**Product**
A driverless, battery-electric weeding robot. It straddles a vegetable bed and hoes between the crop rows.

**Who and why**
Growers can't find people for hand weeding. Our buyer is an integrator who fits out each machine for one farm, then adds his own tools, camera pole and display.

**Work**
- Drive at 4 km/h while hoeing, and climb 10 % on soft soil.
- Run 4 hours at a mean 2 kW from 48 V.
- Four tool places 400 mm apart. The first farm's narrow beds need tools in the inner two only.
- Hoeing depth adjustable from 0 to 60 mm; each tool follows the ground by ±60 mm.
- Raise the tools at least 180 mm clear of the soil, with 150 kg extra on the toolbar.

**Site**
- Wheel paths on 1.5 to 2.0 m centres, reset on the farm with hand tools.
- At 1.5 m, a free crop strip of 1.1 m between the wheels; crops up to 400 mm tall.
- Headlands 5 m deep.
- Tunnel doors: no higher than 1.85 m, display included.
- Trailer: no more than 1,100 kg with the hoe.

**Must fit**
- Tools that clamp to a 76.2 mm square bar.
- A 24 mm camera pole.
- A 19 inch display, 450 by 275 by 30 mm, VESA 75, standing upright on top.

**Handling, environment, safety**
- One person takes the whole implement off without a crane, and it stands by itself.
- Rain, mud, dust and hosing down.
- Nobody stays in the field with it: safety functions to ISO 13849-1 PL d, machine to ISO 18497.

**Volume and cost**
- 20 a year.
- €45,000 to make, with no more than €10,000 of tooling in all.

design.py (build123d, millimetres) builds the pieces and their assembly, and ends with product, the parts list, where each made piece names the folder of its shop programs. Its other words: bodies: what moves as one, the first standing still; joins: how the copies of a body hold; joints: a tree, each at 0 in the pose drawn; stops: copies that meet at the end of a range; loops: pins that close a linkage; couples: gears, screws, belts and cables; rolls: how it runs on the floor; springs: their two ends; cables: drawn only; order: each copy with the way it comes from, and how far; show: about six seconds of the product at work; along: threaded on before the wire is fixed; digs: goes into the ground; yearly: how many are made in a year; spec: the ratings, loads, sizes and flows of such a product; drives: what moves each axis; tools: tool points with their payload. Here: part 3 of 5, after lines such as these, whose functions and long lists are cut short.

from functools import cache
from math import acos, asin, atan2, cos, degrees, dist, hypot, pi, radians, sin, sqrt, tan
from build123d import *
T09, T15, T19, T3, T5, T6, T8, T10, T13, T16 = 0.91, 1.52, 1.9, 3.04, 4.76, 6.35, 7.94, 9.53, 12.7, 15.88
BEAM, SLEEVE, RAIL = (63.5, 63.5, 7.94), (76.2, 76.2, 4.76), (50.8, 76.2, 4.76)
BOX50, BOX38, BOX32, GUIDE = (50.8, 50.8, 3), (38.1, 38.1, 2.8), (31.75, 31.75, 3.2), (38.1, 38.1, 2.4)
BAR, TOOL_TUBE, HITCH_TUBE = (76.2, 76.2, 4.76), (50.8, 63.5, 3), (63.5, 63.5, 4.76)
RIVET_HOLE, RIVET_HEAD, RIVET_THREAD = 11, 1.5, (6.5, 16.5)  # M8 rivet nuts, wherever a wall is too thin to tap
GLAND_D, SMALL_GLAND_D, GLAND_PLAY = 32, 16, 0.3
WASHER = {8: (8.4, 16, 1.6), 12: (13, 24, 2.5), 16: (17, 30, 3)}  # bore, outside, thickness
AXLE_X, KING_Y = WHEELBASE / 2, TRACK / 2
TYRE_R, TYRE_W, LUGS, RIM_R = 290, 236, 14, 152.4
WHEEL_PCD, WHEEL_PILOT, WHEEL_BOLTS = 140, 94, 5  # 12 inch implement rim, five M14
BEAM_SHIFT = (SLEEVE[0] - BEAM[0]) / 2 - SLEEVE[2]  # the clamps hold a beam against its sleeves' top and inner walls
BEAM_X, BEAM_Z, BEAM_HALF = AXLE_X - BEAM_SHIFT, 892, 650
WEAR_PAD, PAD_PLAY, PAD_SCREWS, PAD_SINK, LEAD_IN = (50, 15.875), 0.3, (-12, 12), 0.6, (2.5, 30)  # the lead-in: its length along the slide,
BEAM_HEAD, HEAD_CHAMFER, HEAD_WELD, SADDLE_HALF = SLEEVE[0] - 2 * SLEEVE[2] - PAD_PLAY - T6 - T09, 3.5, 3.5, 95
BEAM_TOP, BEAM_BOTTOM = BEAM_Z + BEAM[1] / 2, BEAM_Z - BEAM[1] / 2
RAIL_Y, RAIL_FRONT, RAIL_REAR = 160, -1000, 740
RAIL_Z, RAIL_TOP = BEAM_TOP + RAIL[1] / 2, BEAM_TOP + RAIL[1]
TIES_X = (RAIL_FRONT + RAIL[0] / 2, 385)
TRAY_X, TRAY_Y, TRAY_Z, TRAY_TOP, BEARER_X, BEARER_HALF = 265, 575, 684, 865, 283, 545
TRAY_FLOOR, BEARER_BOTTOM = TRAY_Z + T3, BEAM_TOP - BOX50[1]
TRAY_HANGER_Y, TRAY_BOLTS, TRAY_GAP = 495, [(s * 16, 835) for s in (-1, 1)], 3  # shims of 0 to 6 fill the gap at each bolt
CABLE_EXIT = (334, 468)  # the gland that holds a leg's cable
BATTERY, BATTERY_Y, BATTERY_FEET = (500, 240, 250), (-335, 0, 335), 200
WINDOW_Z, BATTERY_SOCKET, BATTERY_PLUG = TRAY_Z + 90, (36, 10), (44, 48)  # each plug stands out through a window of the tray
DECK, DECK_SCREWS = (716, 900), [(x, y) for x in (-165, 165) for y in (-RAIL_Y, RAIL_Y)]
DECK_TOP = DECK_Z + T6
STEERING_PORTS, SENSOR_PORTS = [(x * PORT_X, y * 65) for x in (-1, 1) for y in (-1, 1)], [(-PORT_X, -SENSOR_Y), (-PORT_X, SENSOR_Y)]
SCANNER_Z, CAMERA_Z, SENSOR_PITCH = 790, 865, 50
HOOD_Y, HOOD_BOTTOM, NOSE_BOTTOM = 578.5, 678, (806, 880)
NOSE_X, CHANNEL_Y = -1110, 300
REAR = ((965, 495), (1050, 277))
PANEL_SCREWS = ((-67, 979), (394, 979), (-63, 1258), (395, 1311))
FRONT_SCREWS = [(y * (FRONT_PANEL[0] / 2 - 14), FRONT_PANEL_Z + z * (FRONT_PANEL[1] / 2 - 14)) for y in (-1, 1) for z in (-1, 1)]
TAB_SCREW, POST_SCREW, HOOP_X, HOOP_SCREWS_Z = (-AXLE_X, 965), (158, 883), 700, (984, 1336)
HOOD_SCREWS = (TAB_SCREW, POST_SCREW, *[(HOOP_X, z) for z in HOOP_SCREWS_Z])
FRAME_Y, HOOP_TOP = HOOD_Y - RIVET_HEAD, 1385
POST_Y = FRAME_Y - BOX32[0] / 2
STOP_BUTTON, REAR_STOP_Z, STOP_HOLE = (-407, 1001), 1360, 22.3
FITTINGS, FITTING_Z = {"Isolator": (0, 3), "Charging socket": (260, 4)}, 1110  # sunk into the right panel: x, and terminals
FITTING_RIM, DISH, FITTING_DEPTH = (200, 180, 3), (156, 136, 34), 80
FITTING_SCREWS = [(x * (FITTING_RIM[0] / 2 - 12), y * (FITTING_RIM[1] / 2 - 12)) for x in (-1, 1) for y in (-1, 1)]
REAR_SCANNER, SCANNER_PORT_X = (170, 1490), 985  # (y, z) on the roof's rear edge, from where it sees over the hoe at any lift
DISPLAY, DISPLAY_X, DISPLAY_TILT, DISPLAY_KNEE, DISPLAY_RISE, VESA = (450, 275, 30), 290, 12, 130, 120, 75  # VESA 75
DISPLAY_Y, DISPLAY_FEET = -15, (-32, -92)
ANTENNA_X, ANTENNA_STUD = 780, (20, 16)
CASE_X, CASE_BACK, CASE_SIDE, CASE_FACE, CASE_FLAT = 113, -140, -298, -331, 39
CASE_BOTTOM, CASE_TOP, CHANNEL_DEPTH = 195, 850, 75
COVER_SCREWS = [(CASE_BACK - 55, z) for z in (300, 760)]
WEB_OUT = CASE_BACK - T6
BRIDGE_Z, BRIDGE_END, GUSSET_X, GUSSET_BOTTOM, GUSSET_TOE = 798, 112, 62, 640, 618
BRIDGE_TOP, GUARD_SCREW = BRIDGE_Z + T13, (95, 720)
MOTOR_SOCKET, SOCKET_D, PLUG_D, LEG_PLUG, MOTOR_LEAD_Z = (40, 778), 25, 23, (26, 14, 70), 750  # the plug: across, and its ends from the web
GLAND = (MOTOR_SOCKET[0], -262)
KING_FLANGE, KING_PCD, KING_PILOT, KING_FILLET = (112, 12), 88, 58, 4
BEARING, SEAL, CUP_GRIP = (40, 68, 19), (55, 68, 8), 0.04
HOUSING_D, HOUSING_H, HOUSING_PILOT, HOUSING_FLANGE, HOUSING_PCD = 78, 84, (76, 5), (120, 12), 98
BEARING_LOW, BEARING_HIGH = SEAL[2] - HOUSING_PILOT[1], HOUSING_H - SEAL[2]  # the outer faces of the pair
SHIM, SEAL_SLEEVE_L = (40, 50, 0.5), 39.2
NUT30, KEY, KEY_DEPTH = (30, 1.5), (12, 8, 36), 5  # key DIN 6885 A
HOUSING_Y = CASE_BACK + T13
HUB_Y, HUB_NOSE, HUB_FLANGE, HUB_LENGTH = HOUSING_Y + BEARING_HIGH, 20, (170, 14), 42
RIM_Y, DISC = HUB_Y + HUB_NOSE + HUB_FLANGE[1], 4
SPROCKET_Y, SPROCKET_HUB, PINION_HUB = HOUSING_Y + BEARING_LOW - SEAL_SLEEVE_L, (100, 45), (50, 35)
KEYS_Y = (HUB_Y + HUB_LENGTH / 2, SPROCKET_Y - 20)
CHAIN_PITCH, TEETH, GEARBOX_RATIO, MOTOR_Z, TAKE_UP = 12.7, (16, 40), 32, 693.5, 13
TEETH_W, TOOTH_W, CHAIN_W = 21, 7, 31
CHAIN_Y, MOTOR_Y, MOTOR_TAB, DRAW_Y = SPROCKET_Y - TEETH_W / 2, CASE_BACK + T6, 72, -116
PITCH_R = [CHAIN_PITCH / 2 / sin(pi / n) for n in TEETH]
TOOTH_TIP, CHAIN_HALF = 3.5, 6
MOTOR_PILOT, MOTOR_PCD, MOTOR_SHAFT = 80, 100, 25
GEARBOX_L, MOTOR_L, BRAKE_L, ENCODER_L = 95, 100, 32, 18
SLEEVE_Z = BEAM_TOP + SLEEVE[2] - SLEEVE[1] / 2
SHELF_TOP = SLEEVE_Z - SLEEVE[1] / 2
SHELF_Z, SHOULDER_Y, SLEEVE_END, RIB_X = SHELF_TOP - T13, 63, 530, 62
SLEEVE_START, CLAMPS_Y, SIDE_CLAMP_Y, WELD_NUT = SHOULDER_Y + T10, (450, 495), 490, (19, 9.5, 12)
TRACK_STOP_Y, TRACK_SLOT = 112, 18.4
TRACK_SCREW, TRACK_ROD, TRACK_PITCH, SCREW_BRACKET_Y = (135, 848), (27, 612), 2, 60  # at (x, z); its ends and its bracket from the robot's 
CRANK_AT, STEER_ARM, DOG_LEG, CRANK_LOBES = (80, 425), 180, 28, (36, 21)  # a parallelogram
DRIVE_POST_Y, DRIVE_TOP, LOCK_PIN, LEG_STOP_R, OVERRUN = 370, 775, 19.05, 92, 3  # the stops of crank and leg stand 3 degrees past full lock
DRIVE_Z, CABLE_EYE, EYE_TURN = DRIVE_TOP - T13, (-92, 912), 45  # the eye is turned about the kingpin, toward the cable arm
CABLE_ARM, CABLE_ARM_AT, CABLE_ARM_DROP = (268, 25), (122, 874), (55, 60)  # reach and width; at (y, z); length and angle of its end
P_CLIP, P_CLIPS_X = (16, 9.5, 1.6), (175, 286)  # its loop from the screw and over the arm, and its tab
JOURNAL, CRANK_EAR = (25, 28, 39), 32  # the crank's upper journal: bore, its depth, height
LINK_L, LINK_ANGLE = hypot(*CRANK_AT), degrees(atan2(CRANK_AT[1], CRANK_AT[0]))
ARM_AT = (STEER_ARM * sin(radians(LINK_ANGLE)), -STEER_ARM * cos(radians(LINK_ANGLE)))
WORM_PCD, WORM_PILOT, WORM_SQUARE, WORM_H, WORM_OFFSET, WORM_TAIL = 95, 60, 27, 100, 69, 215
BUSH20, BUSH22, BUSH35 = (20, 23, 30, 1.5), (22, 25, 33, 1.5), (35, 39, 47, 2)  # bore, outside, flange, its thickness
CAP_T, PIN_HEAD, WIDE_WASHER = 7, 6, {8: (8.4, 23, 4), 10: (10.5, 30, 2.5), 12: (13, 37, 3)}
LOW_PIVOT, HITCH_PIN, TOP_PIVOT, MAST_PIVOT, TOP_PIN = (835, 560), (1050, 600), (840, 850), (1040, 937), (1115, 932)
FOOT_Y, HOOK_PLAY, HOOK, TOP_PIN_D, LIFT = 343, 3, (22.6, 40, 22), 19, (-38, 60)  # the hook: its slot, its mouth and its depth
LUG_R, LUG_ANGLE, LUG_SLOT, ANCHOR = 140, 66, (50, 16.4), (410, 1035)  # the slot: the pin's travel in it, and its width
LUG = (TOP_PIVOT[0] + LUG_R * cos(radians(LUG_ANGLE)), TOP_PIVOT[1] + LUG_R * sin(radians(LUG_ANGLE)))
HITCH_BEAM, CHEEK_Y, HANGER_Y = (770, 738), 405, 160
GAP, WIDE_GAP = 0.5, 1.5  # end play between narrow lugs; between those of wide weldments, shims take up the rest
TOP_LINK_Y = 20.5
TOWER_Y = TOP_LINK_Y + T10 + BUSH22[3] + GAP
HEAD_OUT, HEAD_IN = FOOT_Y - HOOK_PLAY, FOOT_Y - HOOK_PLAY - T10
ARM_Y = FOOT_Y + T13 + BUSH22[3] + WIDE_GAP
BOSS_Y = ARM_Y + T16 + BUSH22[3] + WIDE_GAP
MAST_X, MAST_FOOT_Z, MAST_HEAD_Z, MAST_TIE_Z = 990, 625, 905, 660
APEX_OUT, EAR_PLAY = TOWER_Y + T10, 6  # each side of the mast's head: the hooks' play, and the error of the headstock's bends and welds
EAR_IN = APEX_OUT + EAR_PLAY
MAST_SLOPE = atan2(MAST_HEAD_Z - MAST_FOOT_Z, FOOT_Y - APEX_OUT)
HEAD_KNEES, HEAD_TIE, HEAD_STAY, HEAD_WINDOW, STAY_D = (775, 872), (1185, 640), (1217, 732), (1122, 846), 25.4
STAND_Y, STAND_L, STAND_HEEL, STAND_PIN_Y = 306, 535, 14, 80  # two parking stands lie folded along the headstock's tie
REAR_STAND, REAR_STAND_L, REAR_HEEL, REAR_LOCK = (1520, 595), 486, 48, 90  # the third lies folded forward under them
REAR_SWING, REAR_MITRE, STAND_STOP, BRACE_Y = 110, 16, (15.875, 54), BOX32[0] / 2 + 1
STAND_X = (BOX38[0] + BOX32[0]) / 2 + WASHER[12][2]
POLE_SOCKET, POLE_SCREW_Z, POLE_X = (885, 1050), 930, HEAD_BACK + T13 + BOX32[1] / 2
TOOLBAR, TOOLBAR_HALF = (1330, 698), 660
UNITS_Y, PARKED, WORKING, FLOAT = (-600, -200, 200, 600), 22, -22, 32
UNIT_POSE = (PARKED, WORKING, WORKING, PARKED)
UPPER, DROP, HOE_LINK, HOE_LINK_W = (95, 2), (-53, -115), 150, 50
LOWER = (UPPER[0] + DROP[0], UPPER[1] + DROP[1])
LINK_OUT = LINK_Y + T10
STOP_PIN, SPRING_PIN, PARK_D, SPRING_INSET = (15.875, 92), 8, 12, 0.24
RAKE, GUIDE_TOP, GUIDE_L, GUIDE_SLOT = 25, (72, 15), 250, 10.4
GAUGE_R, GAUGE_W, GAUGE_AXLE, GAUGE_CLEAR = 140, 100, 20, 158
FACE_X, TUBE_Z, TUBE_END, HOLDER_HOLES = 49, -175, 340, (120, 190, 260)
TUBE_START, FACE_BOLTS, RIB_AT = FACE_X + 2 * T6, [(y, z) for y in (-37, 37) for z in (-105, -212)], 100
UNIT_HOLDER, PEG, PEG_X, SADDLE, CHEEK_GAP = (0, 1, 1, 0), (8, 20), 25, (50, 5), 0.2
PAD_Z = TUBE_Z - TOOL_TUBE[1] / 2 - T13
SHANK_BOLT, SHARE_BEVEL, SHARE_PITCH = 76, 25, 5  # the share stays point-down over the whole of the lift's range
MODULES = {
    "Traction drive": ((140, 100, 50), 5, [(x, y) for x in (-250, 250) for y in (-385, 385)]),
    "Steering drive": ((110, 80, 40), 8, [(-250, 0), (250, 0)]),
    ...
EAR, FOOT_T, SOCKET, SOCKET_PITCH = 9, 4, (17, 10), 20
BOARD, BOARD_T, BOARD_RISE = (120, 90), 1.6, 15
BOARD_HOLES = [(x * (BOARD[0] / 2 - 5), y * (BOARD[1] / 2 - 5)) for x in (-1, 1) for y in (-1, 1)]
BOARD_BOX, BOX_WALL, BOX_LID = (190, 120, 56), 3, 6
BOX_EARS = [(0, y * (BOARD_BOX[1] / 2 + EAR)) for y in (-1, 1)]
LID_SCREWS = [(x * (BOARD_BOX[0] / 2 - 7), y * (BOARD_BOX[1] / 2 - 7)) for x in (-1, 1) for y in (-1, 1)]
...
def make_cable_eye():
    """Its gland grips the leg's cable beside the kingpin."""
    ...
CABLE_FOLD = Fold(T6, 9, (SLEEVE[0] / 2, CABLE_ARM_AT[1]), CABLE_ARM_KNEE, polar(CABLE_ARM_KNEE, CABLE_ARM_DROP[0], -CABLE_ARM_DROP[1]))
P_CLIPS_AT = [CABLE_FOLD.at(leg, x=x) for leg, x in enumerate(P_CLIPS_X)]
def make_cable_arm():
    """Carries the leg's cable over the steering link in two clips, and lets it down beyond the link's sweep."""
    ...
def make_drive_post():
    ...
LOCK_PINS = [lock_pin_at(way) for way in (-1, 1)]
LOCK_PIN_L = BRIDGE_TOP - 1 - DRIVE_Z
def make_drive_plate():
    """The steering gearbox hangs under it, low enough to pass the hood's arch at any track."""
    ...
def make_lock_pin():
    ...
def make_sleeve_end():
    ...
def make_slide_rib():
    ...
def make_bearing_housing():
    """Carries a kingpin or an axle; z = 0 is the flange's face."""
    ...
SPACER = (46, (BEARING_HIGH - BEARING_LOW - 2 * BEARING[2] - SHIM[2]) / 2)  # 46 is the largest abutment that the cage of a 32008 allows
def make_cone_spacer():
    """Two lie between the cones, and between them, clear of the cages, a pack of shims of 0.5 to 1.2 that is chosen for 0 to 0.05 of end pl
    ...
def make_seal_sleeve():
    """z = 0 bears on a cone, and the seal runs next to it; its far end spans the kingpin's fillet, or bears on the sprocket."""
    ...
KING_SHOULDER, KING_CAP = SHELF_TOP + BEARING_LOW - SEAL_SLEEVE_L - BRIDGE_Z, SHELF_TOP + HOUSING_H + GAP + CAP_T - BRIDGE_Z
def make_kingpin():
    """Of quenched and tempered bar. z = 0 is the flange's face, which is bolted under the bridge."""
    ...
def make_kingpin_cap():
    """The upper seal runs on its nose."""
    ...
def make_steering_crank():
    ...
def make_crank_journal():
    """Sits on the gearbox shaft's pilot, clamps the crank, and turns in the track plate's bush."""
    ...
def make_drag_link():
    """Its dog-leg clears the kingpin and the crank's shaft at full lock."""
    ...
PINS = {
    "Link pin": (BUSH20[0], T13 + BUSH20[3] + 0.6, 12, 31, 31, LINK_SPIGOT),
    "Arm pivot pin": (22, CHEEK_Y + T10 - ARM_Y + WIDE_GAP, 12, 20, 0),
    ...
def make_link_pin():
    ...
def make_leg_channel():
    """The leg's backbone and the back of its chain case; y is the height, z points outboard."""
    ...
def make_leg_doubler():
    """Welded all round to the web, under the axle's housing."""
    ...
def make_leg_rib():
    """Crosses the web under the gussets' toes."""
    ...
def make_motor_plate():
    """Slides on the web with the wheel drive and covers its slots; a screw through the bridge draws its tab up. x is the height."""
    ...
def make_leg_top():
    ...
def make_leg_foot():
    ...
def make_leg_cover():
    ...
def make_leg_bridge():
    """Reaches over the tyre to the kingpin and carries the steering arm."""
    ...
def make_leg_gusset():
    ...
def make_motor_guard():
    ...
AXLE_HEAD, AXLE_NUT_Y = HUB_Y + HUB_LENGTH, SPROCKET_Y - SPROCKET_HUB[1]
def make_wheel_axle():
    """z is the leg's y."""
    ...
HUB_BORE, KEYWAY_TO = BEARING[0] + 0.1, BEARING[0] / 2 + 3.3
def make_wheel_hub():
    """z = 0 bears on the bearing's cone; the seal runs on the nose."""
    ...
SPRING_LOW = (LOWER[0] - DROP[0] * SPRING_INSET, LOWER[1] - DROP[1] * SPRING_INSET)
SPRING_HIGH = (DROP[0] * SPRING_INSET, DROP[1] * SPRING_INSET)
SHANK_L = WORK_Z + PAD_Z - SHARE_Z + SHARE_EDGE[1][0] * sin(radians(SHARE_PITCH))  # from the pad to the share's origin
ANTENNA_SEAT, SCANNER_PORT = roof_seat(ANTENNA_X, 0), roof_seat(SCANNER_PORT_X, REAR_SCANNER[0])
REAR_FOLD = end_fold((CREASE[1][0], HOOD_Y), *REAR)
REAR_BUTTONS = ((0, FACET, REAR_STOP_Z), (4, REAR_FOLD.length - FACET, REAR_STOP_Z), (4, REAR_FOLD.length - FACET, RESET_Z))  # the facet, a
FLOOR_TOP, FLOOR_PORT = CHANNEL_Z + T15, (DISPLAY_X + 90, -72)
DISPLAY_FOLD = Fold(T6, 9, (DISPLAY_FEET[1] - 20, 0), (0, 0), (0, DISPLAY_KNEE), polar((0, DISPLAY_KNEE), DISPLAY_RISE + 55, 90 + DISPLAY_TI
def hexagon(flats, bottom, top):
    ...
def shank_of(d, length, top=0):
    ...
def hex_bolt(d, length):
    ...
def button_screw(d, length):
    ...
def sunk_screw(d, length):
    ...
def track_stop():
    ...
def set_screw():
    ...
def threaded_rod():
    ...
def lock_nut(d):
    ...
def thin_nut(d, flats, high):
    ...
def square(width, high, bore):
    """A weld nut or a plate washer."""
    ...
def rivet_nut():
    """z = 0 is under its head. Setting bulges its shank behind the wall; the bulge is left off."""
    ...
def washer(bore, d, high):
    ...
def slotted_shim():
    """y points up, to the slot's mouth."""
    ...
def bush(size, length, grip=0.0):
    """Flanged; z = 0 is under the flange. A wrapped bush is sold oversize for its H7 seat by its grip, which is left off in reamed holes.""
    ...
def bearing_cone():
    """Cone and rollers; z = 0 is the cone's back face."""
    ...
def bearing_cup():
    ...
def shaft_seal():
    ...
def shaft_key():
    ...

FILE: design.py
def wheel_rim():
    """z is the leg's y."""
    out = [(172, 99), (172, 95), (RIM_R, 95), (RIM_R, 62), (136, 48)]
    back = [(133, 50), (RIM_R - 3, 64), (RIM_R - 3, 99)]
    with BuildPart() as part:
        turned(*out, *[(r, -z) for r, z in out[::-1]], *[(r, -z) for r, z in back[::-1]], *back)
        turned((WHEEL_PILOT / 2, RIM_Y), (92, RIM_Y), (118, RIM_Y + 20), (134, RIM_Y + 20), (134, RIM_Y + 20 + DISC), (117, RIM_Y + 20 + DISC), (91, RIM_Y + DISC), (WHEEL_PILOT / 2, RIM_Y + DISC))
        drill(15, DISC, (0, 0, 1), *[(x, y, RIM_Y) for x, y in ring(WHEEL_PCD, WHEEL_BOLTS, 0)])
    return part.part


def sprocket(size, bore, hub, start, key):
    """08B-2, with its hub on one side; z is the leg's y."""
    across, end = hub[0], start + hub[1]
    with BuildPart() as part:
        with BuildSketch(*[Plane.XY.offset(CHAIN_Y + s * (TEETH_W - TOOTH_W) / 2) for s in (-1, 1)]):
            Circle(PITCH_R[size] + TOOTH_TIP)
            with PolarLocations(PITCH_R[size], TEETH[size]):
                add(outline((5, -6.3), (-1.5, -4), (-4.3, -1.6), (-4.3, 1.6), (-1.5, 4), (5, 6.3)), mode=Mode.SUBTRACT)
        plate(TOOTH_W)
        turned((0, start), (across / 2, start), (across / 2, end), (0, end))
        drill(bore, hub[1], (0, 0, 1), (0, 0, start))
        block((0, bore / 2 + 3.3), (-key / 2, key / 2), (start, end), Mode.SUBTRACT)
        if size == 0:
            drill(6, across / 2, (0, 1, 0), (0, 0, PINION_SCREW))
    return part.part


def roller_chain():
    """Its side plates straddle the teeth; x, y are the leg's x, z. Its links are drawn as one band."""
    loop = lambda more: lobes((0, TYRE_R, PITCH_R[1] + more), (0, MOTOR_Z, PITCH_R[0] + more))
    with BuildPart() as part:
        extrude(loop(CHAIN_HALF), amount=CHAIN_W / 2, both=True)
        for s in (-1, 1):
            extrude(Pos(0, 0, s * (TEETH_W - TOOTH_W) / 2) * loop(TOOTH_TIP + 0.02), amount=3.9, both=True, mode=Mode.SUBTRACT)
        extrude(loop(-CHAIN_HALF), amount=CHAIN_W / 2, both=True, mode=Mode.SUBTRACT)
    return part.part


# Wheel drive: z runs from the gearbox's face to the encoder
MOTOR_END = GEARBOX_L + MOTOR_L
PINION_END, PINION_SCREW, LEAD_BOX = SPROCKET_Y - TEETH_W, SPROCKET_Y + 6.5, GEARBOX_L + 25


def wheel_gearbox():
    with BuildPart() as part:
        turned((MOTOR_SHAFT / 2 + 0.03, -5), (MOTOR_PILOT / 2, -5), (MOTOR_PILOT / 2, 0), (57, 0), (57, 22), (54, 24), (54, GEARBOX_L - 14), (57, GEARBOX_L - 12), (57, GEARBOX_L),
               (7.1, GEARBOX_L), (7.1, 70.2), (35.2, 70.2), (35.2, 29.8), (MOTOR_SHAFT / 2 + 0.03, 29.8))
        drill(8, 16, (0, 0, 1), *[(x, y, 0) for x, y in ring(MOTOR_PCD, start=0)])
    return part.part


def gearbox_output():
    end = PINION_END - MOTOR_Y
    with BuildPart() as part:
        turned((0, end), (MOTOR_SHAFT / 2, end), (MOTOR_SHAFT / 2, 30), (35, 30), (35, 70), (7.1, 70), (7.1, 50), (0, 50))
        block((0, MOTOR_SHAFT / 2 + 3), (-4, 4), (end + 2, -15))
    return part.part


def wheel_motor():
    with BuildPart() as part:
        turned((7.03, GEARBOX_L), (52, GEARBOX_L), (52, MOTOR_END), (7.03, MOTOR_END), (7.03, MOTOR_END - 12), (28.5, MOTOR_END - 12), (28.5, GEARBOX_L + 12), (7.03, GEARBOX_L + 12))
        block((MOTOR_SOCKET[0] - 14, MOTOR_SOCKET[0] + 12), (MOTOR_Z - MOTOR_LEAD_Z - 10, -24), (LEAD_BOX, LEAD_BOX + 45))  # its lead comes out here
    return part.part


def motor_socket():
    """On the end of the motor's lead; z = 0 is the web's face on the motor's side, and z points into the chain case."""
    nose, thread = PLUG_D / 2, SOCKET_D / 2
    with BuildPart() as part:
        turned((0, -18), (11, -18), (11, -3), (15, -3), (15, 0), (thread, 0), (thread, LEG_PLUG[1] - 1), (nose, LEG_PLUG[1] - 1), (nose, LEG_PLUG[1] + 10), (0, LEG_PLUG[1] + 10))
    return part.part


def screw_plug(across, length, thread):
    """A round plug, whose ring is screwed 10 deep onto its socket."""
    r = across / 2
    with BuildPart() as part:
        turned((thread / 2, 0), (r - 1, 0), (r, 1), (r, 0.45 * length), (r - 2, 0.5 * length), (r - 2, length - 3), (r - 5, length), (0, length), (0, 10), (thread / 2, 10))
    return part.part


def wheel_rotor():
    end = MOTOR_END + BRAKE_L + ENCODER_L - 5
    with BuildPart() as part:
        turned((0, 50.5), (7, 50.5), (7, GEARBOX_L + 12.3), (28, GEARBOX_L + 12.3), (28, MOTOR_END - 12.3), (7, MOTOR_END - 12.3), (7, end), (0, end))
    return part.part


def wheel_brake():
    with BuildPart() as part:
        turned((7.5, MOTOR_END), (44, MOTOR_END), (44, MOTOR_END + BRAKE_L), (7.5, MOTOR_END + BRAKE_L))
        block((-4, 4), (40, 75), (MOTOR_END + 12, MOTOR_END + 18))  # hand release
    return part.part


def wheel_encoder():
    start = MOTOR_END + BRAKE_L
    with BuildPart() as part:
        turned((7.5, start), (26, start), (26, start + ENCODER_L), (0, start + ENCODER_L), (0, start + ENCODER_L - 4), (7.5, start + ENCODER_L - 4))
    return part.part


# Steering drive: z runs down from the drive plate, y inboard along the worm
WORM_AXIS = Plane((-WORM_OFFSET, 0, WORM_H / 2), z_dir=(0, 1, 0)).location
WORM_SHOULDER, WORM_END, WORM_FLANGE = DRIVE_Z - BRIDGE_Z, DRIVE_Z - BRIDGE_TOP + 0.5, 95
WORM_TIP = DRIVE_Z - BRIDGE_TOP - JOURNAL[1] + 1


def steering_gearbox():
    with BuildPart() as part:
        turned((20.03, -5), (WORM_PILOT / 2, -5), (WORM_PILOT / 2, 0), (56, 0), (56, 16), (60, 20), (60, WORM_H - 10), (40, WORM_H), (20.03, WORM_H), (20.03, 65.2), (48.2, 65.2), (48.2, 34.8), (20.03, 34.8))
        with Locations(WORM_AXIS):
            Cylinder(20, 120)  # worm
        block((-WORM_OFFSET - 34, -WORM_OFFSET + 34), (52, WORM_FLANGE), (WORM_H / 2 - 36, WORM_H / 2 + 36))  # helical stage
        drill(8, 14, (0, 0, 1), *[(u, v, 0) for u, v in ring(WORM_PCD)])
    return part.part


def steering_output():
    shoulder, half, pilot = WORM_SHOULDER, WORM_SQUARE / 2, JOURNAL[0] / 2
    with BuildPart() as part:
        turned((0, shoulder), (20, shoulder), (20, 35), (48, 35), (48, 65), (20, 65), (20, WORM_H - 0.5), (0, WORM_H - 0.5))
        block((-half, half), (-half, half), (WORM_END, shoulder))
        turned((0, WORM_TIP), (pilot - 1, WORM_TIP), (pilot, WORM_TIP + 1), (pilot, WORM_END), (0, WORM_END))
        drill(10, 26, (0, 0, 1), (0, 0, WORM_TIP))
    return part.part


def steering_motor():
    with BuildPart() as part:
        turned((0, WORM_FLANGE), (34, WORM_FLANGE), (34, WORM_TAIL - 18), (30, WORM_TAIL - 14), (9, WORM_TAIL - 14), (9, WORM_TAIL), (0, WORM_TAIL))
    return part.part


def steering_encoder():
    with BuildPart() as part:
        turned((0, WORM_H), (29, WORM_H), (29, WORM_H + 26), (27, WORM_H + 28), (0, WORM_H + 28))
    return part.part


# Lift actuator: x runs from the rear eye to the rod's eye
ACTUATOR_L, BARREL_L = dist(ANCHOR, LUG), 328
LUG_REACH = [dist(ANCHOR, polar(TOP_PIVOT, LUG_R, LUG_ANGLE + a)) for a in LIFT]


def eye(x, half):
    add(Solid.make_cylinder(17, 2 * half, Plane((x, -half, 0), z_dir=(0, 1, 0))))


def actuator_case():
    with BuildPart() as part:
        eye(0, TOP_LINK_Y - GAP)
        block((0, 36), (GAP - TOP_LINK_Y, TOP_LINK_Y - GAP), (-15, 15))
        with BuildSketch(Plane.YZ.offset(36)):
            with Locations((0, 36)):
                SlotCenterToCenter(72, 76, rotation=90)
        extrude(amount=56)
        add(Solid.make_cylinder(27, BARREL_L - 90, Plane((90, 0, 0), z_dir=(1, 0, 0))))
        add(Solid.make_cylinder(33, 135, Plane((90, 0, 72), z_dir=(1, 0, 0))))  # motor
        drill(35.1, BARREL_L - 60, (-1, 0, 0), (BARREL_L, 0, 0))
        drill(16, 60, (0, 1, 0), (0, -30, 0))
    return part.part


def actuator_rod():
    start = ACTUATOR_L - LUG_REACH[1] + 62
    with BuildPart() as part:
        add(Solid.make_cylinder(17.5, ACTUATOR_L - 8 - start, Plane((start, 0, 0), z_dir=(1, 0, 0))))
        eye(ACTUATOR_L, TOP_LINK_Y - GAP)
        drill(16, 60, (0, 1, 0), (ACTUATOR_L, -30, 0))
    return part.part


def gauge_tyre():
    w = GAUGE_W / 2
    with BuildPart() as part:
        turned((85, 8 - w), (105, -w, 20), (GAUGE_R, -w, 26), (GAUGE_R, w, 26), (105, w, 20), (85, w - 8))
    return part.part


def gauge_hub():
    w, bore = GAUGE_W / 2, GAUGE_AXLE / 2
    half = [(bore, w + 3), (22, w + 3), (24, 12), (72, 6), (80, w - 8), (85, w - 8)]
    with BuildPart() as part:
        turned(*half, *[(r, -z) for r, z in half[::-1]])
    return part.part


SPRING_D, SPRING_WIRE = 24, 3.2


def spring_ends(angle):
    """The two pins that a unit's spring hooks on, about the toolbar."""
    x, z = polar(UPPER, HOE_LINK, angle)
    return SPRING_LOW, (x + SPRING_HIGH[0], z + SPRING_HIGH[1])


def hoe_spring(angle):
    """x runs from pin to pin. Its coils are drawn as a tube, and its hooks as closed eyes."""
    span, loop = dist(*spring_ends(angle)), SPRING_D / 2 - SPRING_WIRE
    inset = loop - SPRING_PIN / 2
    with BuildPart() as part:
        with BuildSketch():
            with Locations((inset, 0), (span - inset, 0)):
                Circle(SPRING_D / 2)
            holes(2 * loop, (inset, 0), (span - inset, 0))
        plate(SPRING_WIRE)
        start = inset + loop + 0.5
        add(Solid.make_cylinder(SPRING_D / 2, span - 2 * start, Plane((start, 0, 0), z_dir=(1, 0, 0))))
        drill(2 * loop, span - 2 * start - 6, (1, 0, 0), (start + 3, 0, 0))
    return part.part


def ball_lock_pin(length):
    with BuildPart() as part:
        turned((0, 22), (9, 22, 2), (9, 14), (6, 10), (9, 3), (9, 0), *shank_of(PARK_D, length))
    return part.part


def toolbar_plug():
    inner = BAR[0] - 2 * BAR[2]
    with BuildPart() as part:
        with BuildSketch():
            RectangleRounded(BAR[0], BAR[1], 1.5 * BAR[2])
        extrude(amount=5)
        with BuildSketch():
            RectangleRounded(inner, inner, 4)
            RectangleRounded(inner - 6, inner - 6, 2, mode=Mode.SUBTRACT)
        extrude(amount=-18)
    return part.part


def cable_gland(d, thread, bore, high):
    with BuildPart() as part:
        hexagon(d + 4, 0, 5)
        turned((0, -thread), (d / 2, -thread), (d / 2, 5), (d / 2 + 1, 5), (d / 2 + 1, high - 6), (bore / 2 + 2, high), (0, high))
        drill(bore, thread + high, (0, 0, -1), (0, 0, high))
    return part.part


def p_clip():
    """z = 0 lies on the arm, and the cable runs along x."""
    out, high, tab = P_CLIP
    with BuildPart() as part:
        with BuildSketch(Plane.YZ):
            with Locations((-out, high)):
                Circle(high)
            add(outline((-out, 0), (8, 0), (8, tab), (-out, tab)))
            holes(14, (-out, high))
        plate(15)
        drill(6.4, tab, (0, 0, 1), (0, 0, 0))
    return part.part


def battery():
    with BuildPart() as part:
        with BuildSketch():
            RectangleRounded(*BATTERY[:2], 14)
        extrude(amount=BATTERY[2])
        add(Solid.make_cylinder(BATTERY_SOCKET[0] / 2, BATTERY_SOCKET[1], Plane((-BATTERY[0] / 2, 0, WINDOW_Z - TRAY_FLOOR), z_dir=(-1, 0, 0))))
        with Locations((215, 0, BATTERY[2]), (-215, 0, BATTERY[2])):
            Box(20, 130, 40)  # handles
        drill(8, 16, (0, 0, 1), (-BATTERY_FEET, 0, 0), (BATTERY_FEET, 0, 0))
    return part.part


def sockets(name):
    """The middles of a unit's sockets, in one row or two."""
    (length, _, _), count, _ = MODULES[name]
    rows = 1 if count * SOCKET_PITCH < length - 8 else 2
    return [tuple(at.position)[:2] for at in GridLocations(SOCKET_PITCH, SOCKET_PITCH, count // rows, rows)]


@cache
def module(name):
    """A sealed electrical unit with two ears, and its plugs or studs on top."""
    (length, width, high), _, _ = MODULES[name]
    with BuildPart() as part:
        with BuildSketch():
            RectangleRounded(length + 4 * EAR - 2, width, 5)
            holes(5.5, (-length / 2 - EAR, 0), (length / 2 + EAR, 0))
        extrude(amount=FOOT_T)
        with BuildSketch():
            RectangleRounded(length, width, 27 if name == "Contactor" else 6)
        extrude(amount=high)
        with BuildSketch(Plane.XY.offset(high)):
            with Locations(*sockets(name)):
                RegularPolygon(SOCKET[0] / 2, 6)
        extrude(amount=SOCKET[1])
        if width >= 80:
            with Locations((0, -0.35 * width, high), (0, 0.35 * width, high)):
                with GridLocations(length / 7, 0, 6, 1):
                    Box(length / 14, width / 5, 10, mode=Mode.SUBTRACT)  # cooling ribs
    return part.part

def terminals(name):
    return [tuple(at.position)[:2] for at in GridLocations(SOCKET_PITCH, 0, FITTINGS[name][1], 1)]


def fitting(name):
    """The isolator or the charging socket in its recessed housing, with booted terminals behind. z = 0 lies on the panel, and y points down."""
    (*rim, thick), (*dish, deep) = FITTING_RIM, DISH
    floor = thick - deep
    with BuildPart() as part:
        with BuildSketch():
            RectangleRounded(*rim, 14)
            holes(6.6, *FITTING_SCREWS)
        extrude(amount=thick)
        with BuildSketch():
            RectangleRounded(*dish, 16)
        extrude(amount=-deep)
        with BuildSketch():
            RectangleRounded(90, 70, 6)
        extrude(amount=-FITTING_DEPTH)
        with BuildSketch(Plane.XY.offset(-FITTING_DEPTH)):
            with Locations(*terminals(name)):
                RegularPolygon(SOCKET[0] / 2, 6)
        extrude(amount=-SOCKET[1])
        with BuildSketch(Plane.XY.offset(floor)):
            RectangleRounded(dish[0] - 2 * thick, dish[1] - 2 * thick, 13)
        extrude(amount=deep, mode=Mode.SUBTRACT)
        turned((0, floor), (34, floor), (34, floor + 12, 4), (0, floor + 12))
        if name == "Isolator":
            block((-32, 32), (-7, 7), (floor, 0))  # handle
        else:
            block((-20, 20), (-46, -30), (floor, floor + 16))  # the lid's hinge
            block((-10, 10), (25, 46), (floor + 6, floor + 10))  # its tab
    return part.part


def board_box():
    """With its knock-outs opened for the glands."""
    length, width, high = BOARD_BOX
    with BuildPart() as part:
        with BuildSketch():
            RectangleRounded(30, width + 4 * EAR - 2, 5)
            holes(5.5, *BOX_EARS)
        extrude(amount=FOOT_T)
        with BuildSketch():
            RectangleRounded(length, width, 7)
        extrude(amount=high)
        with BuildSketch(Plane.XY.offset(FOOT_T)):
            RectangleRounded(length - 2 * BOX_WALL, width - 2 * BOX_WALL, 4)
            holes(12, *LID_SCREWS)
        extrude(amount=high, mode=Mode.SUBTRACT)
        with Locations(*[(x, y, (FOOT_T + BOARD_RISE) / 2) for x, y in BOARD_HOLES]):
            Cylinder(3.5, BOARD_RISE - FOOT_T)
        drill(3, 8, (0, 0, -1), *[(x, y, BOARD_RISE) for x, y in BOARD_HOLES])
        drill(4, 14, (0, 0, -1), *[(x, y, high) for x, y in LID_SCREWS])
        for s, y, _ in BOARD_PLUGS.values():
            drill(SMALL_GLAND_D + GLAND_PLAY, BOX_WALL, (-s, 0, 0), (s * length / 2, y, PLUG_RISE))
    return part.part


def box_lid():
    """Its gasket is foamed into it, and is left off."""
    with BuildPart() as part:
        with BuildSketch():
            RectangleRounded(*BOARD_BOX[:2], 7)
            holes(4.5, *LID_SCREWS)
        extrude(amount=BOX_LID)
        chamfer(part.faces().sort_by(Axis.Z)[-1].outer_wire().edges(), 1)
    return part.part


def sensor_screws():
    drill(6, 12, (0, 0, 1), (-SENSOR_PITCH / 2, 0, 0), (SENSOR_PITCH / 2, 0, 0))


def laser_scanner():
    """z points away from its plate, y up. Its dome hangs down, and sees all round from the soil to above the level."""
    with BuildPart() as part:
        block((-50, 50), (-35, 25), (0, 96))
        add(Solid.make_cone(42, 32, 40, Plane((0, -35, 50), z_dir=(0, -1, 0))))
        sensor_screws()
    return part.part


def row_camera():
    """Its lens looks 40 degrees down."""
    with BuildPart() as part:
        extrude(Plane.YZ * outline((-30, 0), (26, 0), (26, 85, 5), (12, 92, 5), (-30, 57, 5)), amount=36, both=True)
        add(Solid.make_cylinder(17, 30, Plane((0, -3, 66), z_dir=(0, -sin(radians(40)), cos(radians(40))))))
        sensor_screws()
    return part.part


def stop_button():
    with BuildPart() as part:
        turned((0, 44), (12, 43), (20, 38, 3), (20, 28), (11, 24), (11, 15), (15, 14), (15, 0), (11, 0), (11, -16), (0, -16))
    return part.part


def reset_button():
    with BuildPart() as part:
        turned((0, 9), (11, 9), (11, 11), (14, 11), (15, 9), (15, 0), (11, 0), (11, -16), (0, -16))
    return part.part


def stop_contacts():
    with BuildPart() as part:
        block((-17, 17), (-22, 22), (-52, 0))
        drill(22, 18, (0, 0, -1), (0, 0, 0))
    return part.part


def antenna():
    """z = 0 lies on the roof, on a gasket; its two leads come down through its stud."""
    r, end = ANTENNA_STUD[0] / 2, -ANTENNA_STUD[1]
    with BuildPart() as part:
        turned((0, end), (r, end), (r, 0), (60, 0), (60, 14), (42, 44, 30), (0, 46))
    return part.part


def display():
    """z points out of the screen."""
    with BuildPart() as part:
        with BuildSketch():
            RectangleRounded(*DISPLAY[:2], 6)
        extrude(amount=DISPLAY[2])
        chamfer(part.edges().group_by(Axis.Z)[0], 4)
        block((14 - DISPLAY[0] / 2, DISPLAY[0] / 2 - 14), (14 - DISPLAY[1] / 2, DISPLAY[1] / 2 - 14), (DISPLAY[2] - 2, DISPLAY[2]), Mode.SUBTRACT)
        drill(4, 9, (0, 0, 1), *[(x, y, 0) for x, y in ring(VESA * sqrt(2))])
        with BuildSketch():
            with Locations((0, 78)):
                RectangleRounded(110, 35, 6)  # the box of its sockets
        extrude(amount=-30)
    return part.part


# ================================================================ places
SIDES, FLIP = (-1, 1), Rot(0, 180, 0)
ACROSS = Rot(0, 0, 90)  # a tube's axis along y
CORNERS = [(x, y) for x in SIDES for y in SIDES]
CORNER_NAMES = ("front left", "front right", "rear left", "rear right")
LEGS = [Pos(x * AXLE_X, y * KING_Y) * Rot(0, 0, 90 + 90 * y) for x, y in CORNERS]
HANDS = [x * y for x, y in CORNERS]  # the way of the robot's middle along a leg's x


def side(y, x=0, z=0):
    """An upright plate drawn in (x, z), with its middle at y."""
    return Pos(x, y, z) * Rot(90, 0, 0)


def pair(inner, thickness):
    return [side(s * (inner + thickness / 2)) for s in SIDES]


def face_on(x, y=0, z=0):
    """An upright plate drawn in (y, z), with its middle at x."""
    return Pos(x, y, z) * Plane.YZ.location


def toward(s, point, y):
    """On the point (x, z) at y, with its own z along s times y."""
    return Pos(point[0], y, point[1]) * Rot(-90 * s, 0, 0)


def outward(point, y):
    return [toward(s, point, s * y) for s in SIDES]


def inward(point, y):
    return [toward(-s, point, s * y) for s in SIDES]


def pitched(point, angle):
    """On the point (x, z), with its own x raised by angle."""
    return Pos(point[0], 0, point[1]) * Rot(0, -angle, 0)


def on(frames, *places):
    return [frame * place for frame in frames for place in places]


def handed(z, *points, turn=0):
    """Flat pieces of the steering, which lie upside down at two of the corners."""
    return [leg * Pos(0, 0, z) * (FLIP if hand < 0 else Pos()) * Pos(*point) * Rot(0, 0, turn) for leg, hand in zip(LEGS, HANDS) for point in points]


def upright(z, *points, turn=Pos()):
    return [leg * Pos(hand * x, y, z) * turn for leg, hand in zip(LEGS, HANDS) for x, y in points]


def astride(y):
    """Upright plates across the beams at the four corners, with their x running from the kingpin toward the robot's middle."""
    return [Pos(x * AXLE_X, s * y) * Rot(0, 0, 90 + 90 * x) * side(0) for x, s in CORNERS]


def post(x, s):
    """A tube's x along z, and its top face outward."""
    return Pos(x, s * POST_Y) * Plane((0, 0, 0), x_dir=(0, 0, 1), z_dir=(0, s, 0)).location


PIN_ENDS = (ARM_AT, (CRANK_AT[0] + ARM_AT[0], CRANK_AT[1] + ARM_AT[1]))
LINK_Z = BRIDGE_TOP + BUSH20[3] + 0.1
BEAMS = [Pos(s * BEAM_X, 0, BEAM_Z) * Rot(0, 0, 90 * s) for s in SIDES]
HEAD_OFF = (BEAM[0] - BEAM_HEAD) / 2  # a head is flush with its beam on top and toward the robot's middle
HEADS = on(BEAMS, Plane((T16 / 2 - BEAM_HALF, HEAD_OFF, HEAD_OFF), x_dir=(0, 0, 1), z_dir=(-1, 0, 0)).location, face_on(BEAM_HALF - T16 / 2, HEAD_OFF, HEAD_OFF))
PAD_SEATS = on(HEADS, Rot(0, 0, -90) * side(-BEAM_HEAD / 2), side(-BEAM_HEAD / 2))
SIDE_CLAMPS = [leg * Pos(0, SIDE_CLAMP_Y, SLEEVE_Z) * Rot(0, -90 * hand, 0) for leg, hand in zip(LEGS, HANDS)]
TRACK_SCREWS = [toward(y, (x * (AXLE_X - TRACK_SCREW[0]), TRACK_SCREW[1]), 0) for x, y in CORNERS]  # z is the distance from the robot's middle
THRUST_FACES = on(TRACK_SCREWS, Pos(0, 0, SCREW_BRACKET_Y + T13 / 2 + 0.1), Pos(0, 0, SCREW_BRACKET_Y - T13 / 2 - 0.1) * FLIP)
EYE_PLATES = [leg * Rot(0, 0, hand * EYE_TURN) for leg, hand in zip(LEGS, HANDS)]
EYES = [eye_plate * Pos(0, *CABLE_EYE) * Rot(0, 0, 90 - 90 * hand) * face_on(T6 / 2) for eye_plate, hand in zip(EYE_PLATES, HANDS)]
CABLE_ARMS = [leg * Pos(0, CABLE_ARM_AT[0]) * Rot(0, 0, 90 - 90 * hand) for leg, hand in zip(LEGS, HANDS)]
P_CLIPS = [arm * CABLE_FOLD.plane(k).location * Pos(at, 0, T6) * Rot(0, 0, 90 - 90 * hand) for arm, hand in zip(CABLE_ARMS, HANDS) for k, at in enumerate(P_CLIPS_AT)]
AXLES, MOTORS = on(LEGS, toward(1, (0, TYRE_R), 0)), on(LEGS, toward(1, (0, MOTOR_Z), MOTOR_Y))
MOTOR_FIXINGS = on(MOTORS, *[Pos(x, y, WEB_OUT - MOTOR_Y) * FLIP for x, y in ring(MOTOR_PCD, start=0)])
KING_SEATS, HUB_SEATS = on(LEGS, Pos(0, 0, SHELF_TOP)), on(AXLES, Pos(0, 0, HOUSING_Y))
MOTOR_SOCKETS, LEG_GLANDS = on(LEGS, side(CASE_BACK, *MOTOR_SOCKET)), on(LEGS, Pos(*GLAND, CASE_TOP))
BEARING_PAIR = (Pos(0, 0, BEARING_LOW), Pos(0, 0, BEARING_HIGH) * FLIP)
WORMS = upright(DRIVE_Z, CRANK_AT, turn=FLIP)
WORM_SHAFTS = [worm * Rot(0, 0, hand * (90 - LINK_ANGLE)) for worm, hand in zip(WORMS, HANDS)]
CABLE_EXITS = [Pos(x * CABLE_EXIT[0], y * CABLE_EXIT[1], BEAM_TOP) * Rot(0, 0, 90 - 90 * x) for x, y in CORNERS]
TRAY_FIXINGS = [Pos(*point) * Rot(0, 0, 90 - 90 * x) * face_on(0) for x in SIDES for point in tray_rivets(x)]
HANGER_OUT = RIVET_HEAD + TRAY_GAP + T8
ARMS, ACTUATOR = pitched(LOW_PIVOT, heading(LOW_PIVOT, HITCH_PIN)), pitched(ANCHOR, heading(ANCHOR, LUG))
MAST_LEGS = [Pos(MAST_X, s * (FOOT_Y + APEX_OUT) / 2, (MAST_FOOT_Z + MAST_HEAD_Z) / 2) * Rot(0, 0, -90 * s) * Rot(0, -degrees(MAST_SLOPE), 0) for s in SIDES]
BRACKETS = [Pos(TOOLBAR[0], y, TOOLBAR[1]) for y in UNITS_Y]
LINKS = [bracket * pitched(pivot, angle) for bracket, angle in zip(BRACKETS, UNIT_POSE) for pivot in (UPPER, LOWER)]
CARRIERS = [bracket * pitched(polar(UPPER, HOE_LINK, angle), 0) for bracket, angle in zip(BRACKETS, UNIT_POSE)]
GUIDES = on(CARRIERS, pitched(GUIDE_TOP, -RAKE))  # z up the guide
STEM_AXIS = Plane((0, 0, 0), x_dir=(0, 0, -1), z_dir=(-1, 0, 0)).location
HOLDERS = [carrier * Pos(HOLDER_HOLES[k], 0, PAD_Z) for carrier, k in zip(CARRIERS, UNIT_HOLDER)]
SHARES = on(HOLDERS[1:3], pitched((0, -SHANK_L), SHARE_PITCH))
FACE_FIXINGS = on(CARRIERS, *[face_on(TUBE_START, y, z) for y, z in FACE_BOLTS])
STANDS = [pitched(HEAD_TIE, 0) * Rot(0, 0, -90 * s) * Pos(-STAND_Y, STAND_X) for s in SIDES]  # x runs to the foot, y away from the tie
STAND_PIVOTS = on(STANDS, toward(1, (0, 0), 0))
REAR_STAND_AT, BRACE_OUT = pitched(REAR_STAND, 180), BRACE_Y + T8
STAY_ENDS = outward(HEAD_STAY, HEAD_OUT)
POLE_FIXINGS = [Pos(POLE_X, 0, POLE_SCREW_Z) * Rot(0, 0, turn) * face_on(BOX32[1] / 2) for turn in (0, -90)]
TOP_PIN_AT = toward(1, TOP_PIN, EAR_IN + T10 + GAP)
SPRINGS = [bracket * pitched(SPRING_LOW, heading(*spring_ends(angle))) * side(0) for bracket, angle in zip(BRACKETS, UNIT_POSE)]
LINK_HEADS = on(LINKS, side(-LINK_OUT), side(-LINK_OUT, HOE_LINK) * Rot(0, 0, 180))
NOSE = Rot(0, 0, 180) * Plane.YZ.location
STAND = Pos(DISPLAY_X, DISPLAY_Y, FLOOR_TOP + RIVET_HEAD) * ACROSS
SCREEN = STAND * DISPLAY_FOLD.plane(2).location * Pos(DISPLAY_FOLD.starts[2] + DISPLAY_RISE, 0) * FLIP * ACROSS
SCANNER_PLATE_X = REAR[1][0] + T15 + T3
SENSORS = [Pos(RAIL_FRONT - T5, 0, SCANNER_Z) * NOSE, face_on(SCANNER_PLATE_X, *REAR_SCANNER), Pos(RAIL_FRONT - T5, 0, CAMERA_Z) * NOSE]
*REAR_STOPS, RESET = [face_on(0) * REAR_FOLD.plane(leg).location * Pos(along, z) for leg, along, z in REAR_BUTTONS]
STOP_SEATS = outward(STOP_BUTTON, HOOD_Y) + REAR_STOPS
BATTERY_SOCKETS = [Pos(-BATTERY[0] / 2, y, WINDOW_Z) * NOSE for y in BATTERY_Y]
BOX_PORTS = [Pos(s * BOARD_BOX[0] / 2, y, DECK_TOP + PLUG_RISE) * Rot(0, 90 * s, 0) for s, y, _ in BOARD_PLUGS.values()]
HOOD_OUT = HOOD_Y + T15
FITTING_SEATS = {name: toward(1, (x, FITTING_Z), HOOD_OUT + T3) for name, (x, _) in FITTINGS.items()}
FITTING_FIXINGS = on(FITTING_SEATS.values(), *[Pos(x, y) for x, y in FITTING_SCREWS])
SIDE_FIXINGS = [at for point in PANEL_SCREWS for at in outward(point, HOOD_Y)]
FRONT_FIXINGS = [NOSE * Pos(y, z, -NOSE_X) for y, z in FRONT_SCREWS]
FLOOR_FIXINGS = [Pos(DISPLAY_X, DISPLAY_Y + y, FLOOR_TOP) for y in DISPLAY_FEET]
HOOD_FIXINGS = [at for point in HOOD_SCREWS for at in outward(point, FRAME_Y)]
DECK_FIXINGS = [Pos(x, y, RAIL_TOP) for x, y in DECK_SCREWS]
DECK_PORTS, ROOF_PORTS = [Pos(x, y, DECK_TOP) for x, y in STEERING_PORTS + SENSOR_PORTS], [Pos(*FLOOR_PORT, FLOOR_TOP), SCANNER_PORT.offset(T15).location]


def modules(name):
    return [Pos(x, y, DECK_TOP) for x, y in MODULES[name][2]]


def copies(shape, *places):
    """The shape at each place; lists of places are taken in turn."""
    return [shape.moved(at) for group in places for at in (group if isinstance(group, list) else [group])]


if __name__ == "__main__":
    washer10, washer12, rivet, washer_top = washer(*WIDE_WASHER[10]), washer(*WIDE_WASHER[12]), rivet_nut(), WIDE_WASHER[12][2]
    pin_tails = [toward(1, TOP_PIVOT, TOWER_Y + T13), toward(1, MAST_PIVOT, APEX_OUT), *inward(LOW_PIVOT, ARM_Y - WIDE_GAP), *inward(HITCH_PIN, HEAD_IN - HOOK_PLAY)]
    actuator_tails = [toward(1, point, TOP_LINK_Y + T10) for point in (ANCHOR, LUG)]
    assembly = Compound(children=[
        *copies(make_cross_beam(), BEAMS),  # Cross beam
        *copies(make_beam_head(), HEADS),  # Beam head
        *copies(make_pad_shim(), on(PAD_SEATS, Pos(0, 0, T09 / 2))),  # Pad shim
        *copies(make_wear_pad(), on(PAD_SEATS, Pos(0, 0, T09))),  # Wear pad
        *copies(sunk_screw(4, 16), on(PAD_SEATS, *[Pos(x, 0, T09 + T6 - PAD_SINK) for x in PAD_SCREWS])),  # Pad screw
        *copies(make_rail_saddle(), [side(y * (RAIL_Y - RAIL[0] / 2 - T8 / 2), x * BEAM_X, BEAM_Z) for x, y in CORNERS]),  # Rail saddle
        *copies(make_screw_bracket(), astride(SCREW_BRACKET_Y)),  # Screw bracket
        *copies(make_frame_rail(), [Pos(0, s * RAIL_Y, RAIL_Z) for s in SIDES]),  # Frame rail
        *copies(make_frame_tie(), [Pos(x, 0, RAIL_Z) * ACROSS for x in TIES_X]),  # Frame tie
        *copies(make_battery_bearer(), [Pos(s * BEARER_X, 0, BEAM_TOP - BOX50[1] / 2) * ACROSS for s in SIDES]),  # Battery bearer
        *copies(make_tray_hanger(), [Pos(x * (TRAY_X + HANGER_OUT - T8 / 2), y * TRAY_HANGER_Y) * Rot(0, 0, 90 + 90 * x) * face_on(0) for x, y in CORNERS]),  # Tray hanger
        *copies(make_cable_bracket(), on(CABLE_EXITS, Pos(0, 0, T6 / 2))),  # Cable bracket
        *copies(make_battery_tray(), Pos()),  # Battery tray
        *copies(rivet, HOOD_FIXINGS, DECK_FIXINGS, TRAY_FIXINGS, FLOOR_FIXINGS),  # Rivet nut
        *copies(slotted_shim(), on(TRAY_FIXINGS, Pos(0, 0, RIVET_HEAD))),  # Tray shim
        *copies(washer(*WIDE_WASHER[8]), on(TRAY_FIXINGS, Pos(0, 0, HANGER_OUT))),  # Tray washer
        *copies(hex_bolt(8, 35), on(TRAY_FIXINGS, Pos(0, 0, HANGER_OUT + WIDE_WASHER[8][2]))),  # Tray bolt
        *copies(make_side_rail(), [Pos(0, s * POST_Y, TRAY_FLOOR + BOX32[1] / 2) for s in SIDES]),  # Side rail
        *copies(make_side_post(), [post(POST_SCREW[0], s) for s in SIDES]),  # Side post
        *copies(make_front_hoop(), Pos(-AXLE_X, 0, RAIL_TOP + BOX32[1] / 2) * ACROSS),  # Front hoop
        *copies(make_hood_tab(), [side(s * (FRAME_Y - T5 / 2), *TAB_SCREW) for s in SIDES]),  # Hood tab
        *copies(make_outrigger(), [Pos(HOOP_X, 0, RAIL_Z) * Rot(0, 0, 90 * s) for s in SIDES]),  # Outrigger
        *copies(make_hoop_post(), [post(HOOP_X, s) for s in SIDES]),  # Hoop post
        *copies(make_hoop_top(), Pos(HOOP_X, 0, HOOP_TOP - BOX32[1] / 2) * ACROSS),  # Hoop top
        *copies(make_sensor_plate(), face_on(RAIL_FRONT - T5 / 2)),  # Sensor plate
        *copies(make_hitch_tower(), pair(TOWER_Y, T13)),  # Hitch tower
        *copies(make_hitch_hanger(), pair(HANGER_Y, T10)),  # Hitch hanger
        *copies(make_hitch_beam(), pitched(HITCH_BEAM, 0) * ACROSS),  # Hitch beam
        *copies(make_hitch_cheek(), pair(CHEEK_Y, T10)),  # Hitch cheek
        *copies(make_cheek_boss(), outward(LOW_PIVOT, BOSS_Y)),  # Cheek boss
        *copies(make_actuator_lug(), pair(TOP_LINK_Y, T10)),  # Actuator lug
        *copies(make_track_sleeve(), on(LEGS, Pos(0, 0, SLEEVE_Z) * ACROSS)),  # Track sleeve
        *copies(make_track_plate(), handed(SHELF_Z + T13 / 2, (0, 0))),  # Track plate
        *copies(make_sleeve_collar(), astride(KING_Y - SLEEVE_END + T16 / 2)),  # Sleeve collar
        *copies(make_cable_eye(), on(EYE_PLATES, face_on(0))),  # Cable eye
        *copies(make_cable_arm(), CABLE_ARMS),  # Cable arm
        *copies(p_clip(), P_CLIPS),  # Cable clip
        *copies(button_screw(6, 10), on(P_CLIPS, Pos(0, 0, P_CLIP[2]))),  # Clip screw
        *copies(make_drive_post(), on(LEGS, Pos(0, DRIVE_POST_Y, (SHELF_Z + DRIVE_TOP) / 2) * Rot(0, 90, 0))),  # Drive post
        *copies(make_drive_plate(), handed(DRIVE_Z + T13 / 2, (0, 0))),  # Drive plate
        *copies(make_lock_pin(), upright(DRIVE_Z + LOCK_PIN_L / 2, *LOCK_PINS), on(LEGS, Pos(0, -LEG_STOP_R, BRIDGE_Z + 5 + LOCK_PIN_L / 2))),  # Lock pin
        *copies(make_sleeve_end(), on(LEGS, side(SHOULDER_Y + T10 / 2, 0, SHELF_TOP))),  # Sleeve end
        *copies(make_slide_rib(), on(LEGS, *[face_on(s * (RIB_X + T6 / 2), 0, SHELF_TOP) for s in SIDES])),  # Slide rib
        *copies(hex_bolt(12, 35), on(LEGS, *[Pos(0, y, BEAM_BOTTOM - 35) * FLIP for y in CLAMPS_Y]), on(SIDE_CLAMPS, Pos(0, 0, BEAM[0] / 2 - BEAM_SHIFT + 35))),  # Track clamp
        *copies(square(*WELD_NUT), on(SIDE_CLAMPS, Pos(0, 0, SLEEVE[0] / 2))),  # Clamp nut
        *copies(thin_nut(12, 18, 6), on(LEGS, *[Pos(0, y, SHELF_Z) * FLIP for y in CLAMPS_Y]), on(SIDE_CLAMPS, Pos(0, 0, SLEEVE[0] / 2 + WELD_NUT[1]))),  # Jam nut
        *copies(track_stop(), on(LEGS, Pos(0, TRACK_STOP_Y, BEAM_BOTTOM) * FLIP)),  # Track stop
        *copies(threaded_rod(), on(TRACK_SCREWS, Pos(0, 0, TRACK_ROD[1]))),  # Track screw
        *copies(washer(*WASHER[16]), THRUST_FACES),  # Thrust washer
        *copies(lock_nut(16), on(THRUST_FACES, Pos(0, 0, WASHER[16][2]))),  # Thrust nut
        *copies(thin_nut(16, 24, 14.8), on(TRACK_SCREWS, Pos(0, 0, TRACK_ROD[1] - 17))),  # Drive nut
        *copies(thin_nut(16, 24, 8), on(TRACK_SCREWS, Pos(0, 0, TRACK_ROD[1] - 17) * FLIP)),  # Drive lock nut
        *copies(make_bearing_housing(), KING_SEATS, HUB_SEATS),  # Bearing housing
        *copies(hex_bolt(10, 25), on(KING_SEATS, *[Pos(x, y, -T13) * FLIP for x, y in ring(HOUSING_PCD)])),  # Housing bolt
        *copies(hex_bolt(10, 30), on(HUB_SEATS, *[Pos(x, y, WEB_OUT - HOUSING_Y) * FLIP for x, y in ring(HOUSING_PCD)])),  # Axle housing bolt
        *copies(bearing_cup(), on(KING_SEATS + HUB_SEATS, *BEARING_PAIR)),  # Bearing cup
        *copies(bearing_cone(), on(KING_SEATS + HUB_SEATS, *BEARING_PAIR)),  # Bearing cone
        *copies(make_cone_spacer(), on(KING_SEATS + HUB_SEATS, *[at * Pos(0, 0, BEARING[2]) for at in BEARING_PAIR])),  # Cone spacer
        *copies(washer(*SHIM), on(KING_SEATS + HUB_SEATS, Pos(0, 0, BEARING_LOW + BEARING[2] + SPACER[1]))),  # Bearing shim
        *copies(make_seal_sleeve(), on(KING_SEATS + HUB_SEATS, Pos(0, 0, BEARING_LOW))),  # Seal sleeve
        *copies(shaft_seal(), on(KING_SEATS + HUB_SEATS, Pos(0, 0, BEARING_LOW - SEAL[2]), Pos(0, 0, BEARING_HIGH + SEAL[2]) * FLIP)),  # Shaft seal
        *copies(lock_nut(30), on(LEGS, Pos(0, 0, BRIDGE_Z + KING_CAP)), on(AXLES, Pos(0, 0, AXLE_NUT_Y) * FLIP)),  # Bearing nut
        *copies(make_kingpin(), on(LEGS, Pos(0, 0, BRIDGE_Z))),  # Kingpin
        *copies(hex_bolt(10, 25), on(LEGS, *[Pos(x, y, BRIDGE_Z - KING_FLANGE[1]) * FLIP for x, y in ring(KING_PCD)])),  # Kingpin bolt
        *copies(make_kingpin_cap(), on(KING_SEATS, Pos(0, 0, BEARING_HIGH))),  # Kingpin cap
        *copies(steering_gearbox(), WORMS),  # Steering gearbox
        *copies(steering_motor(), on(WORMS, WORM_AXIS)),  # Steering motor
        *copies(steering_encoder(), WORMS),  # Steering encoder
        *copies(steering_output(), WORM_SHAFTS),  # Steering output
        *copies(hex_bolt(8, 25), on(WORMS, *[Pos(x, y, -T13) * FLIP for x, y in ring(WORM_PCD)])),  # Steering gearbox screw
        *copies(make_steering_crank(), handed(BRIDGE_Z + T13 / 2, CRANK_AT, turn=LINK_ANGLE - 90)),  # Steering crank
        *copies(make_crank_journal(), upright(BRIDGE_TOP, CRANK_AT)),  # Crank journal
        *copies(bush(BUSH35, 14, CUP_GRIP), upright(SHELF_TOP, CRANK_AT)),  # Crank bush
        *copies(hex_bolt(10, 30), upright(BRIDGE_TOP + JOURNAL[2], CRANK_AT)),  # Crank bolt
        *copies(make_drag_link(), handed(LINK_Z + T13 / 2, ARM_AT, turn=LINK_ANGLE)),  # Drag link
        *copies(bush(BUSH20, 10), upright(LINK_Z, *PIN_ENDS, turn=FLIP)),  # Link bush
        *copies(make_link_pin(), upright(BRIDGE_TOP + PINS["Link pin"][1], *PIN_ENDS)),  # Link pin
        *copies(washer(*WASHER[12]), upright(BRIDGE_Z, *PIN_ENDS, turn=FLIP)),  # Link washer
        *copies(lock_nut(12), upright(BRIDGE_Z - WASHER[12][2], *PIN_ENDS, turn=FLIP)),  # Link nut

        *copies(make_leg_channel(), on(LEGS, side(CASE_BACK))),  # Leg channel
        *copies(make_leg_doubler(), on(LEGS, side(CASE_BACK + T13 / 2, 0, TYRE_R))),  # Leg doubler
        *copies(make_leg_rib(), on(LEGS, Pos(0, CASE_BACK, GUSSET_TOE - T13 / 2))),  # Leg rib
        *copies(make_leg_top(), on(LEGS, Pos(0, 0, CASE_TOP - T5 / 2))),  # Leg top
        *copies(make_leg_foot(), on(LEGS, Pos(0, 0, CASE_BOTTOM + T5 / 2))),  # Leg foot
        *copies(make_leg_bridge(), handed(BRIDGE_Z + T13 / 2, (0, 0))),  # Leg bridge
        *copies(make_leg_gusset(), on(LEGS, *[face_on(s * (GUSSET_X + T6 / 2)) for s in SIDES])),  # Leg gusset
        *copies(make_leg_cover(), on(LEGS, side(0))),  # Leg cover
        *copies(button_screw(6, 10), on(LEGS, *[Pos(s * (CASE_X + T19), y, z) * Rot(0, 90 * s, 0) for s in SIDES for y, z in COVER_SCREWS])),  # Cover screw
        *copies(make_motor_guard(), on(LEGS, Rot(0, 0, 180) * side(0))),  # Motor guard
        *copies(button_screw(6, 10), on(LEGS, *[Pos(s * (GUSSET_X + T6 + T19), *GUARD_SCREW) * Rot(0, 90 * s, 0) for s in SIDES])),  # Guard screw
        *copies(cable_gland(GLAND_D, 14, 14, 30), LEG_GLANDS, on(CABLE_EXITS, Pos(0, 0, T6)), EYES),  # Cable gland
        *copies(thin_nut(GLAND_D, 41, 7), on(LEG_GLANDS, Pos(0, 0, -T5) * FLIP), on(CABLE_EXITS, FLIP), on(EYES, Pos(0, 0, -T6) * FLIP)),  # Large gland nut
        *copies(motor_socket(), MOTOR_SOCKETS),  # Motor socket
        *copies(thin_nut(SOCKET_D, 30, 5), on(MOTOR_SOCKETS, Pos(0, 0, T6))),  # Socket nut
        *copies(screw_plug(LEG_PLUG[0], LEG_PLUG[2] - LEG_PLUG[1], PLUG_D), on(MOTOR_SOCKETS, Pos(0, 0, LEG_PLUG[1]))),  # Leg plug
        *copies(make_motor_plate(), on(LEGS, Plane((0, CASE_BACK, MOTOR_Z), x_dir=(0, 0, 1), z_dir=(0, 1, 0)).location)),  # Motor plate
        *copies(hex_bolt(8, 45), on(LEGS, Pos(0, DRAW_Y, BRIDGE_TOP))),  # Draw screw
        *copies(wheel_gearbox(), MOTORS),  # Wheel gearbox
        *copies(gearbox_output(), MOTORS),  # Gearbox output
        *copies(wheel_motor(), MOTORS),  # Wheel motor
        *copies(wheel_rotor(), MOTORS),  # Wheel rotor
        *copies(wheel_brake(), MOTORS),  # Wheel brake
        *copies(wheel_encoder(), MOTORS),  # Wheel encoder
        *copies(washer(*WASHER[8]), MOTOR_FIXINGS),  # Gearbox washer
        *copies(hex_bolt(8, 25), on(MOTOR_FIXINGS, Pos(0, 0, WASHER[8][2]))),  # Wheel gearbox screw
        *copies(sprocket(0, MOTOR_SHAFT, PINION_HUB, PINION_END, 8), on(MOTORS, Pos(0, 0, -MOTOR_Y))),  # Small sprocket
        *copies(set_screw(), on(MOTORS, Pos(0, MOTOR_SHAFT / 2 + 12, PINION_SCREW - MOTOR_Y) * Rot(-90, 0, 0))),  # Sprocket set screw
        *copies(sprocket(1, HUB_BORE, SPROCKET_HUB, AXLE_NUT_Y, KEY[0]), AXLES),  # Large sprocket
        *copies(roller_chain(), on(LEGS, side(CHAIN_Y))),  # Chain
        *copies(make_wheel_axle(), AXLES),  # Wheel axle
        *copies(shaft_key(), on(AXLES, *[Pos(0, 0, y) for y in KEYS_Y])),  # Axle key
        *copies(make_wheel_hub(), on(AXLES, Pos(0, 0, HUB_Y))),  # Wheel hub
        *copies(wheel_rim(), AXLES),  # Rim
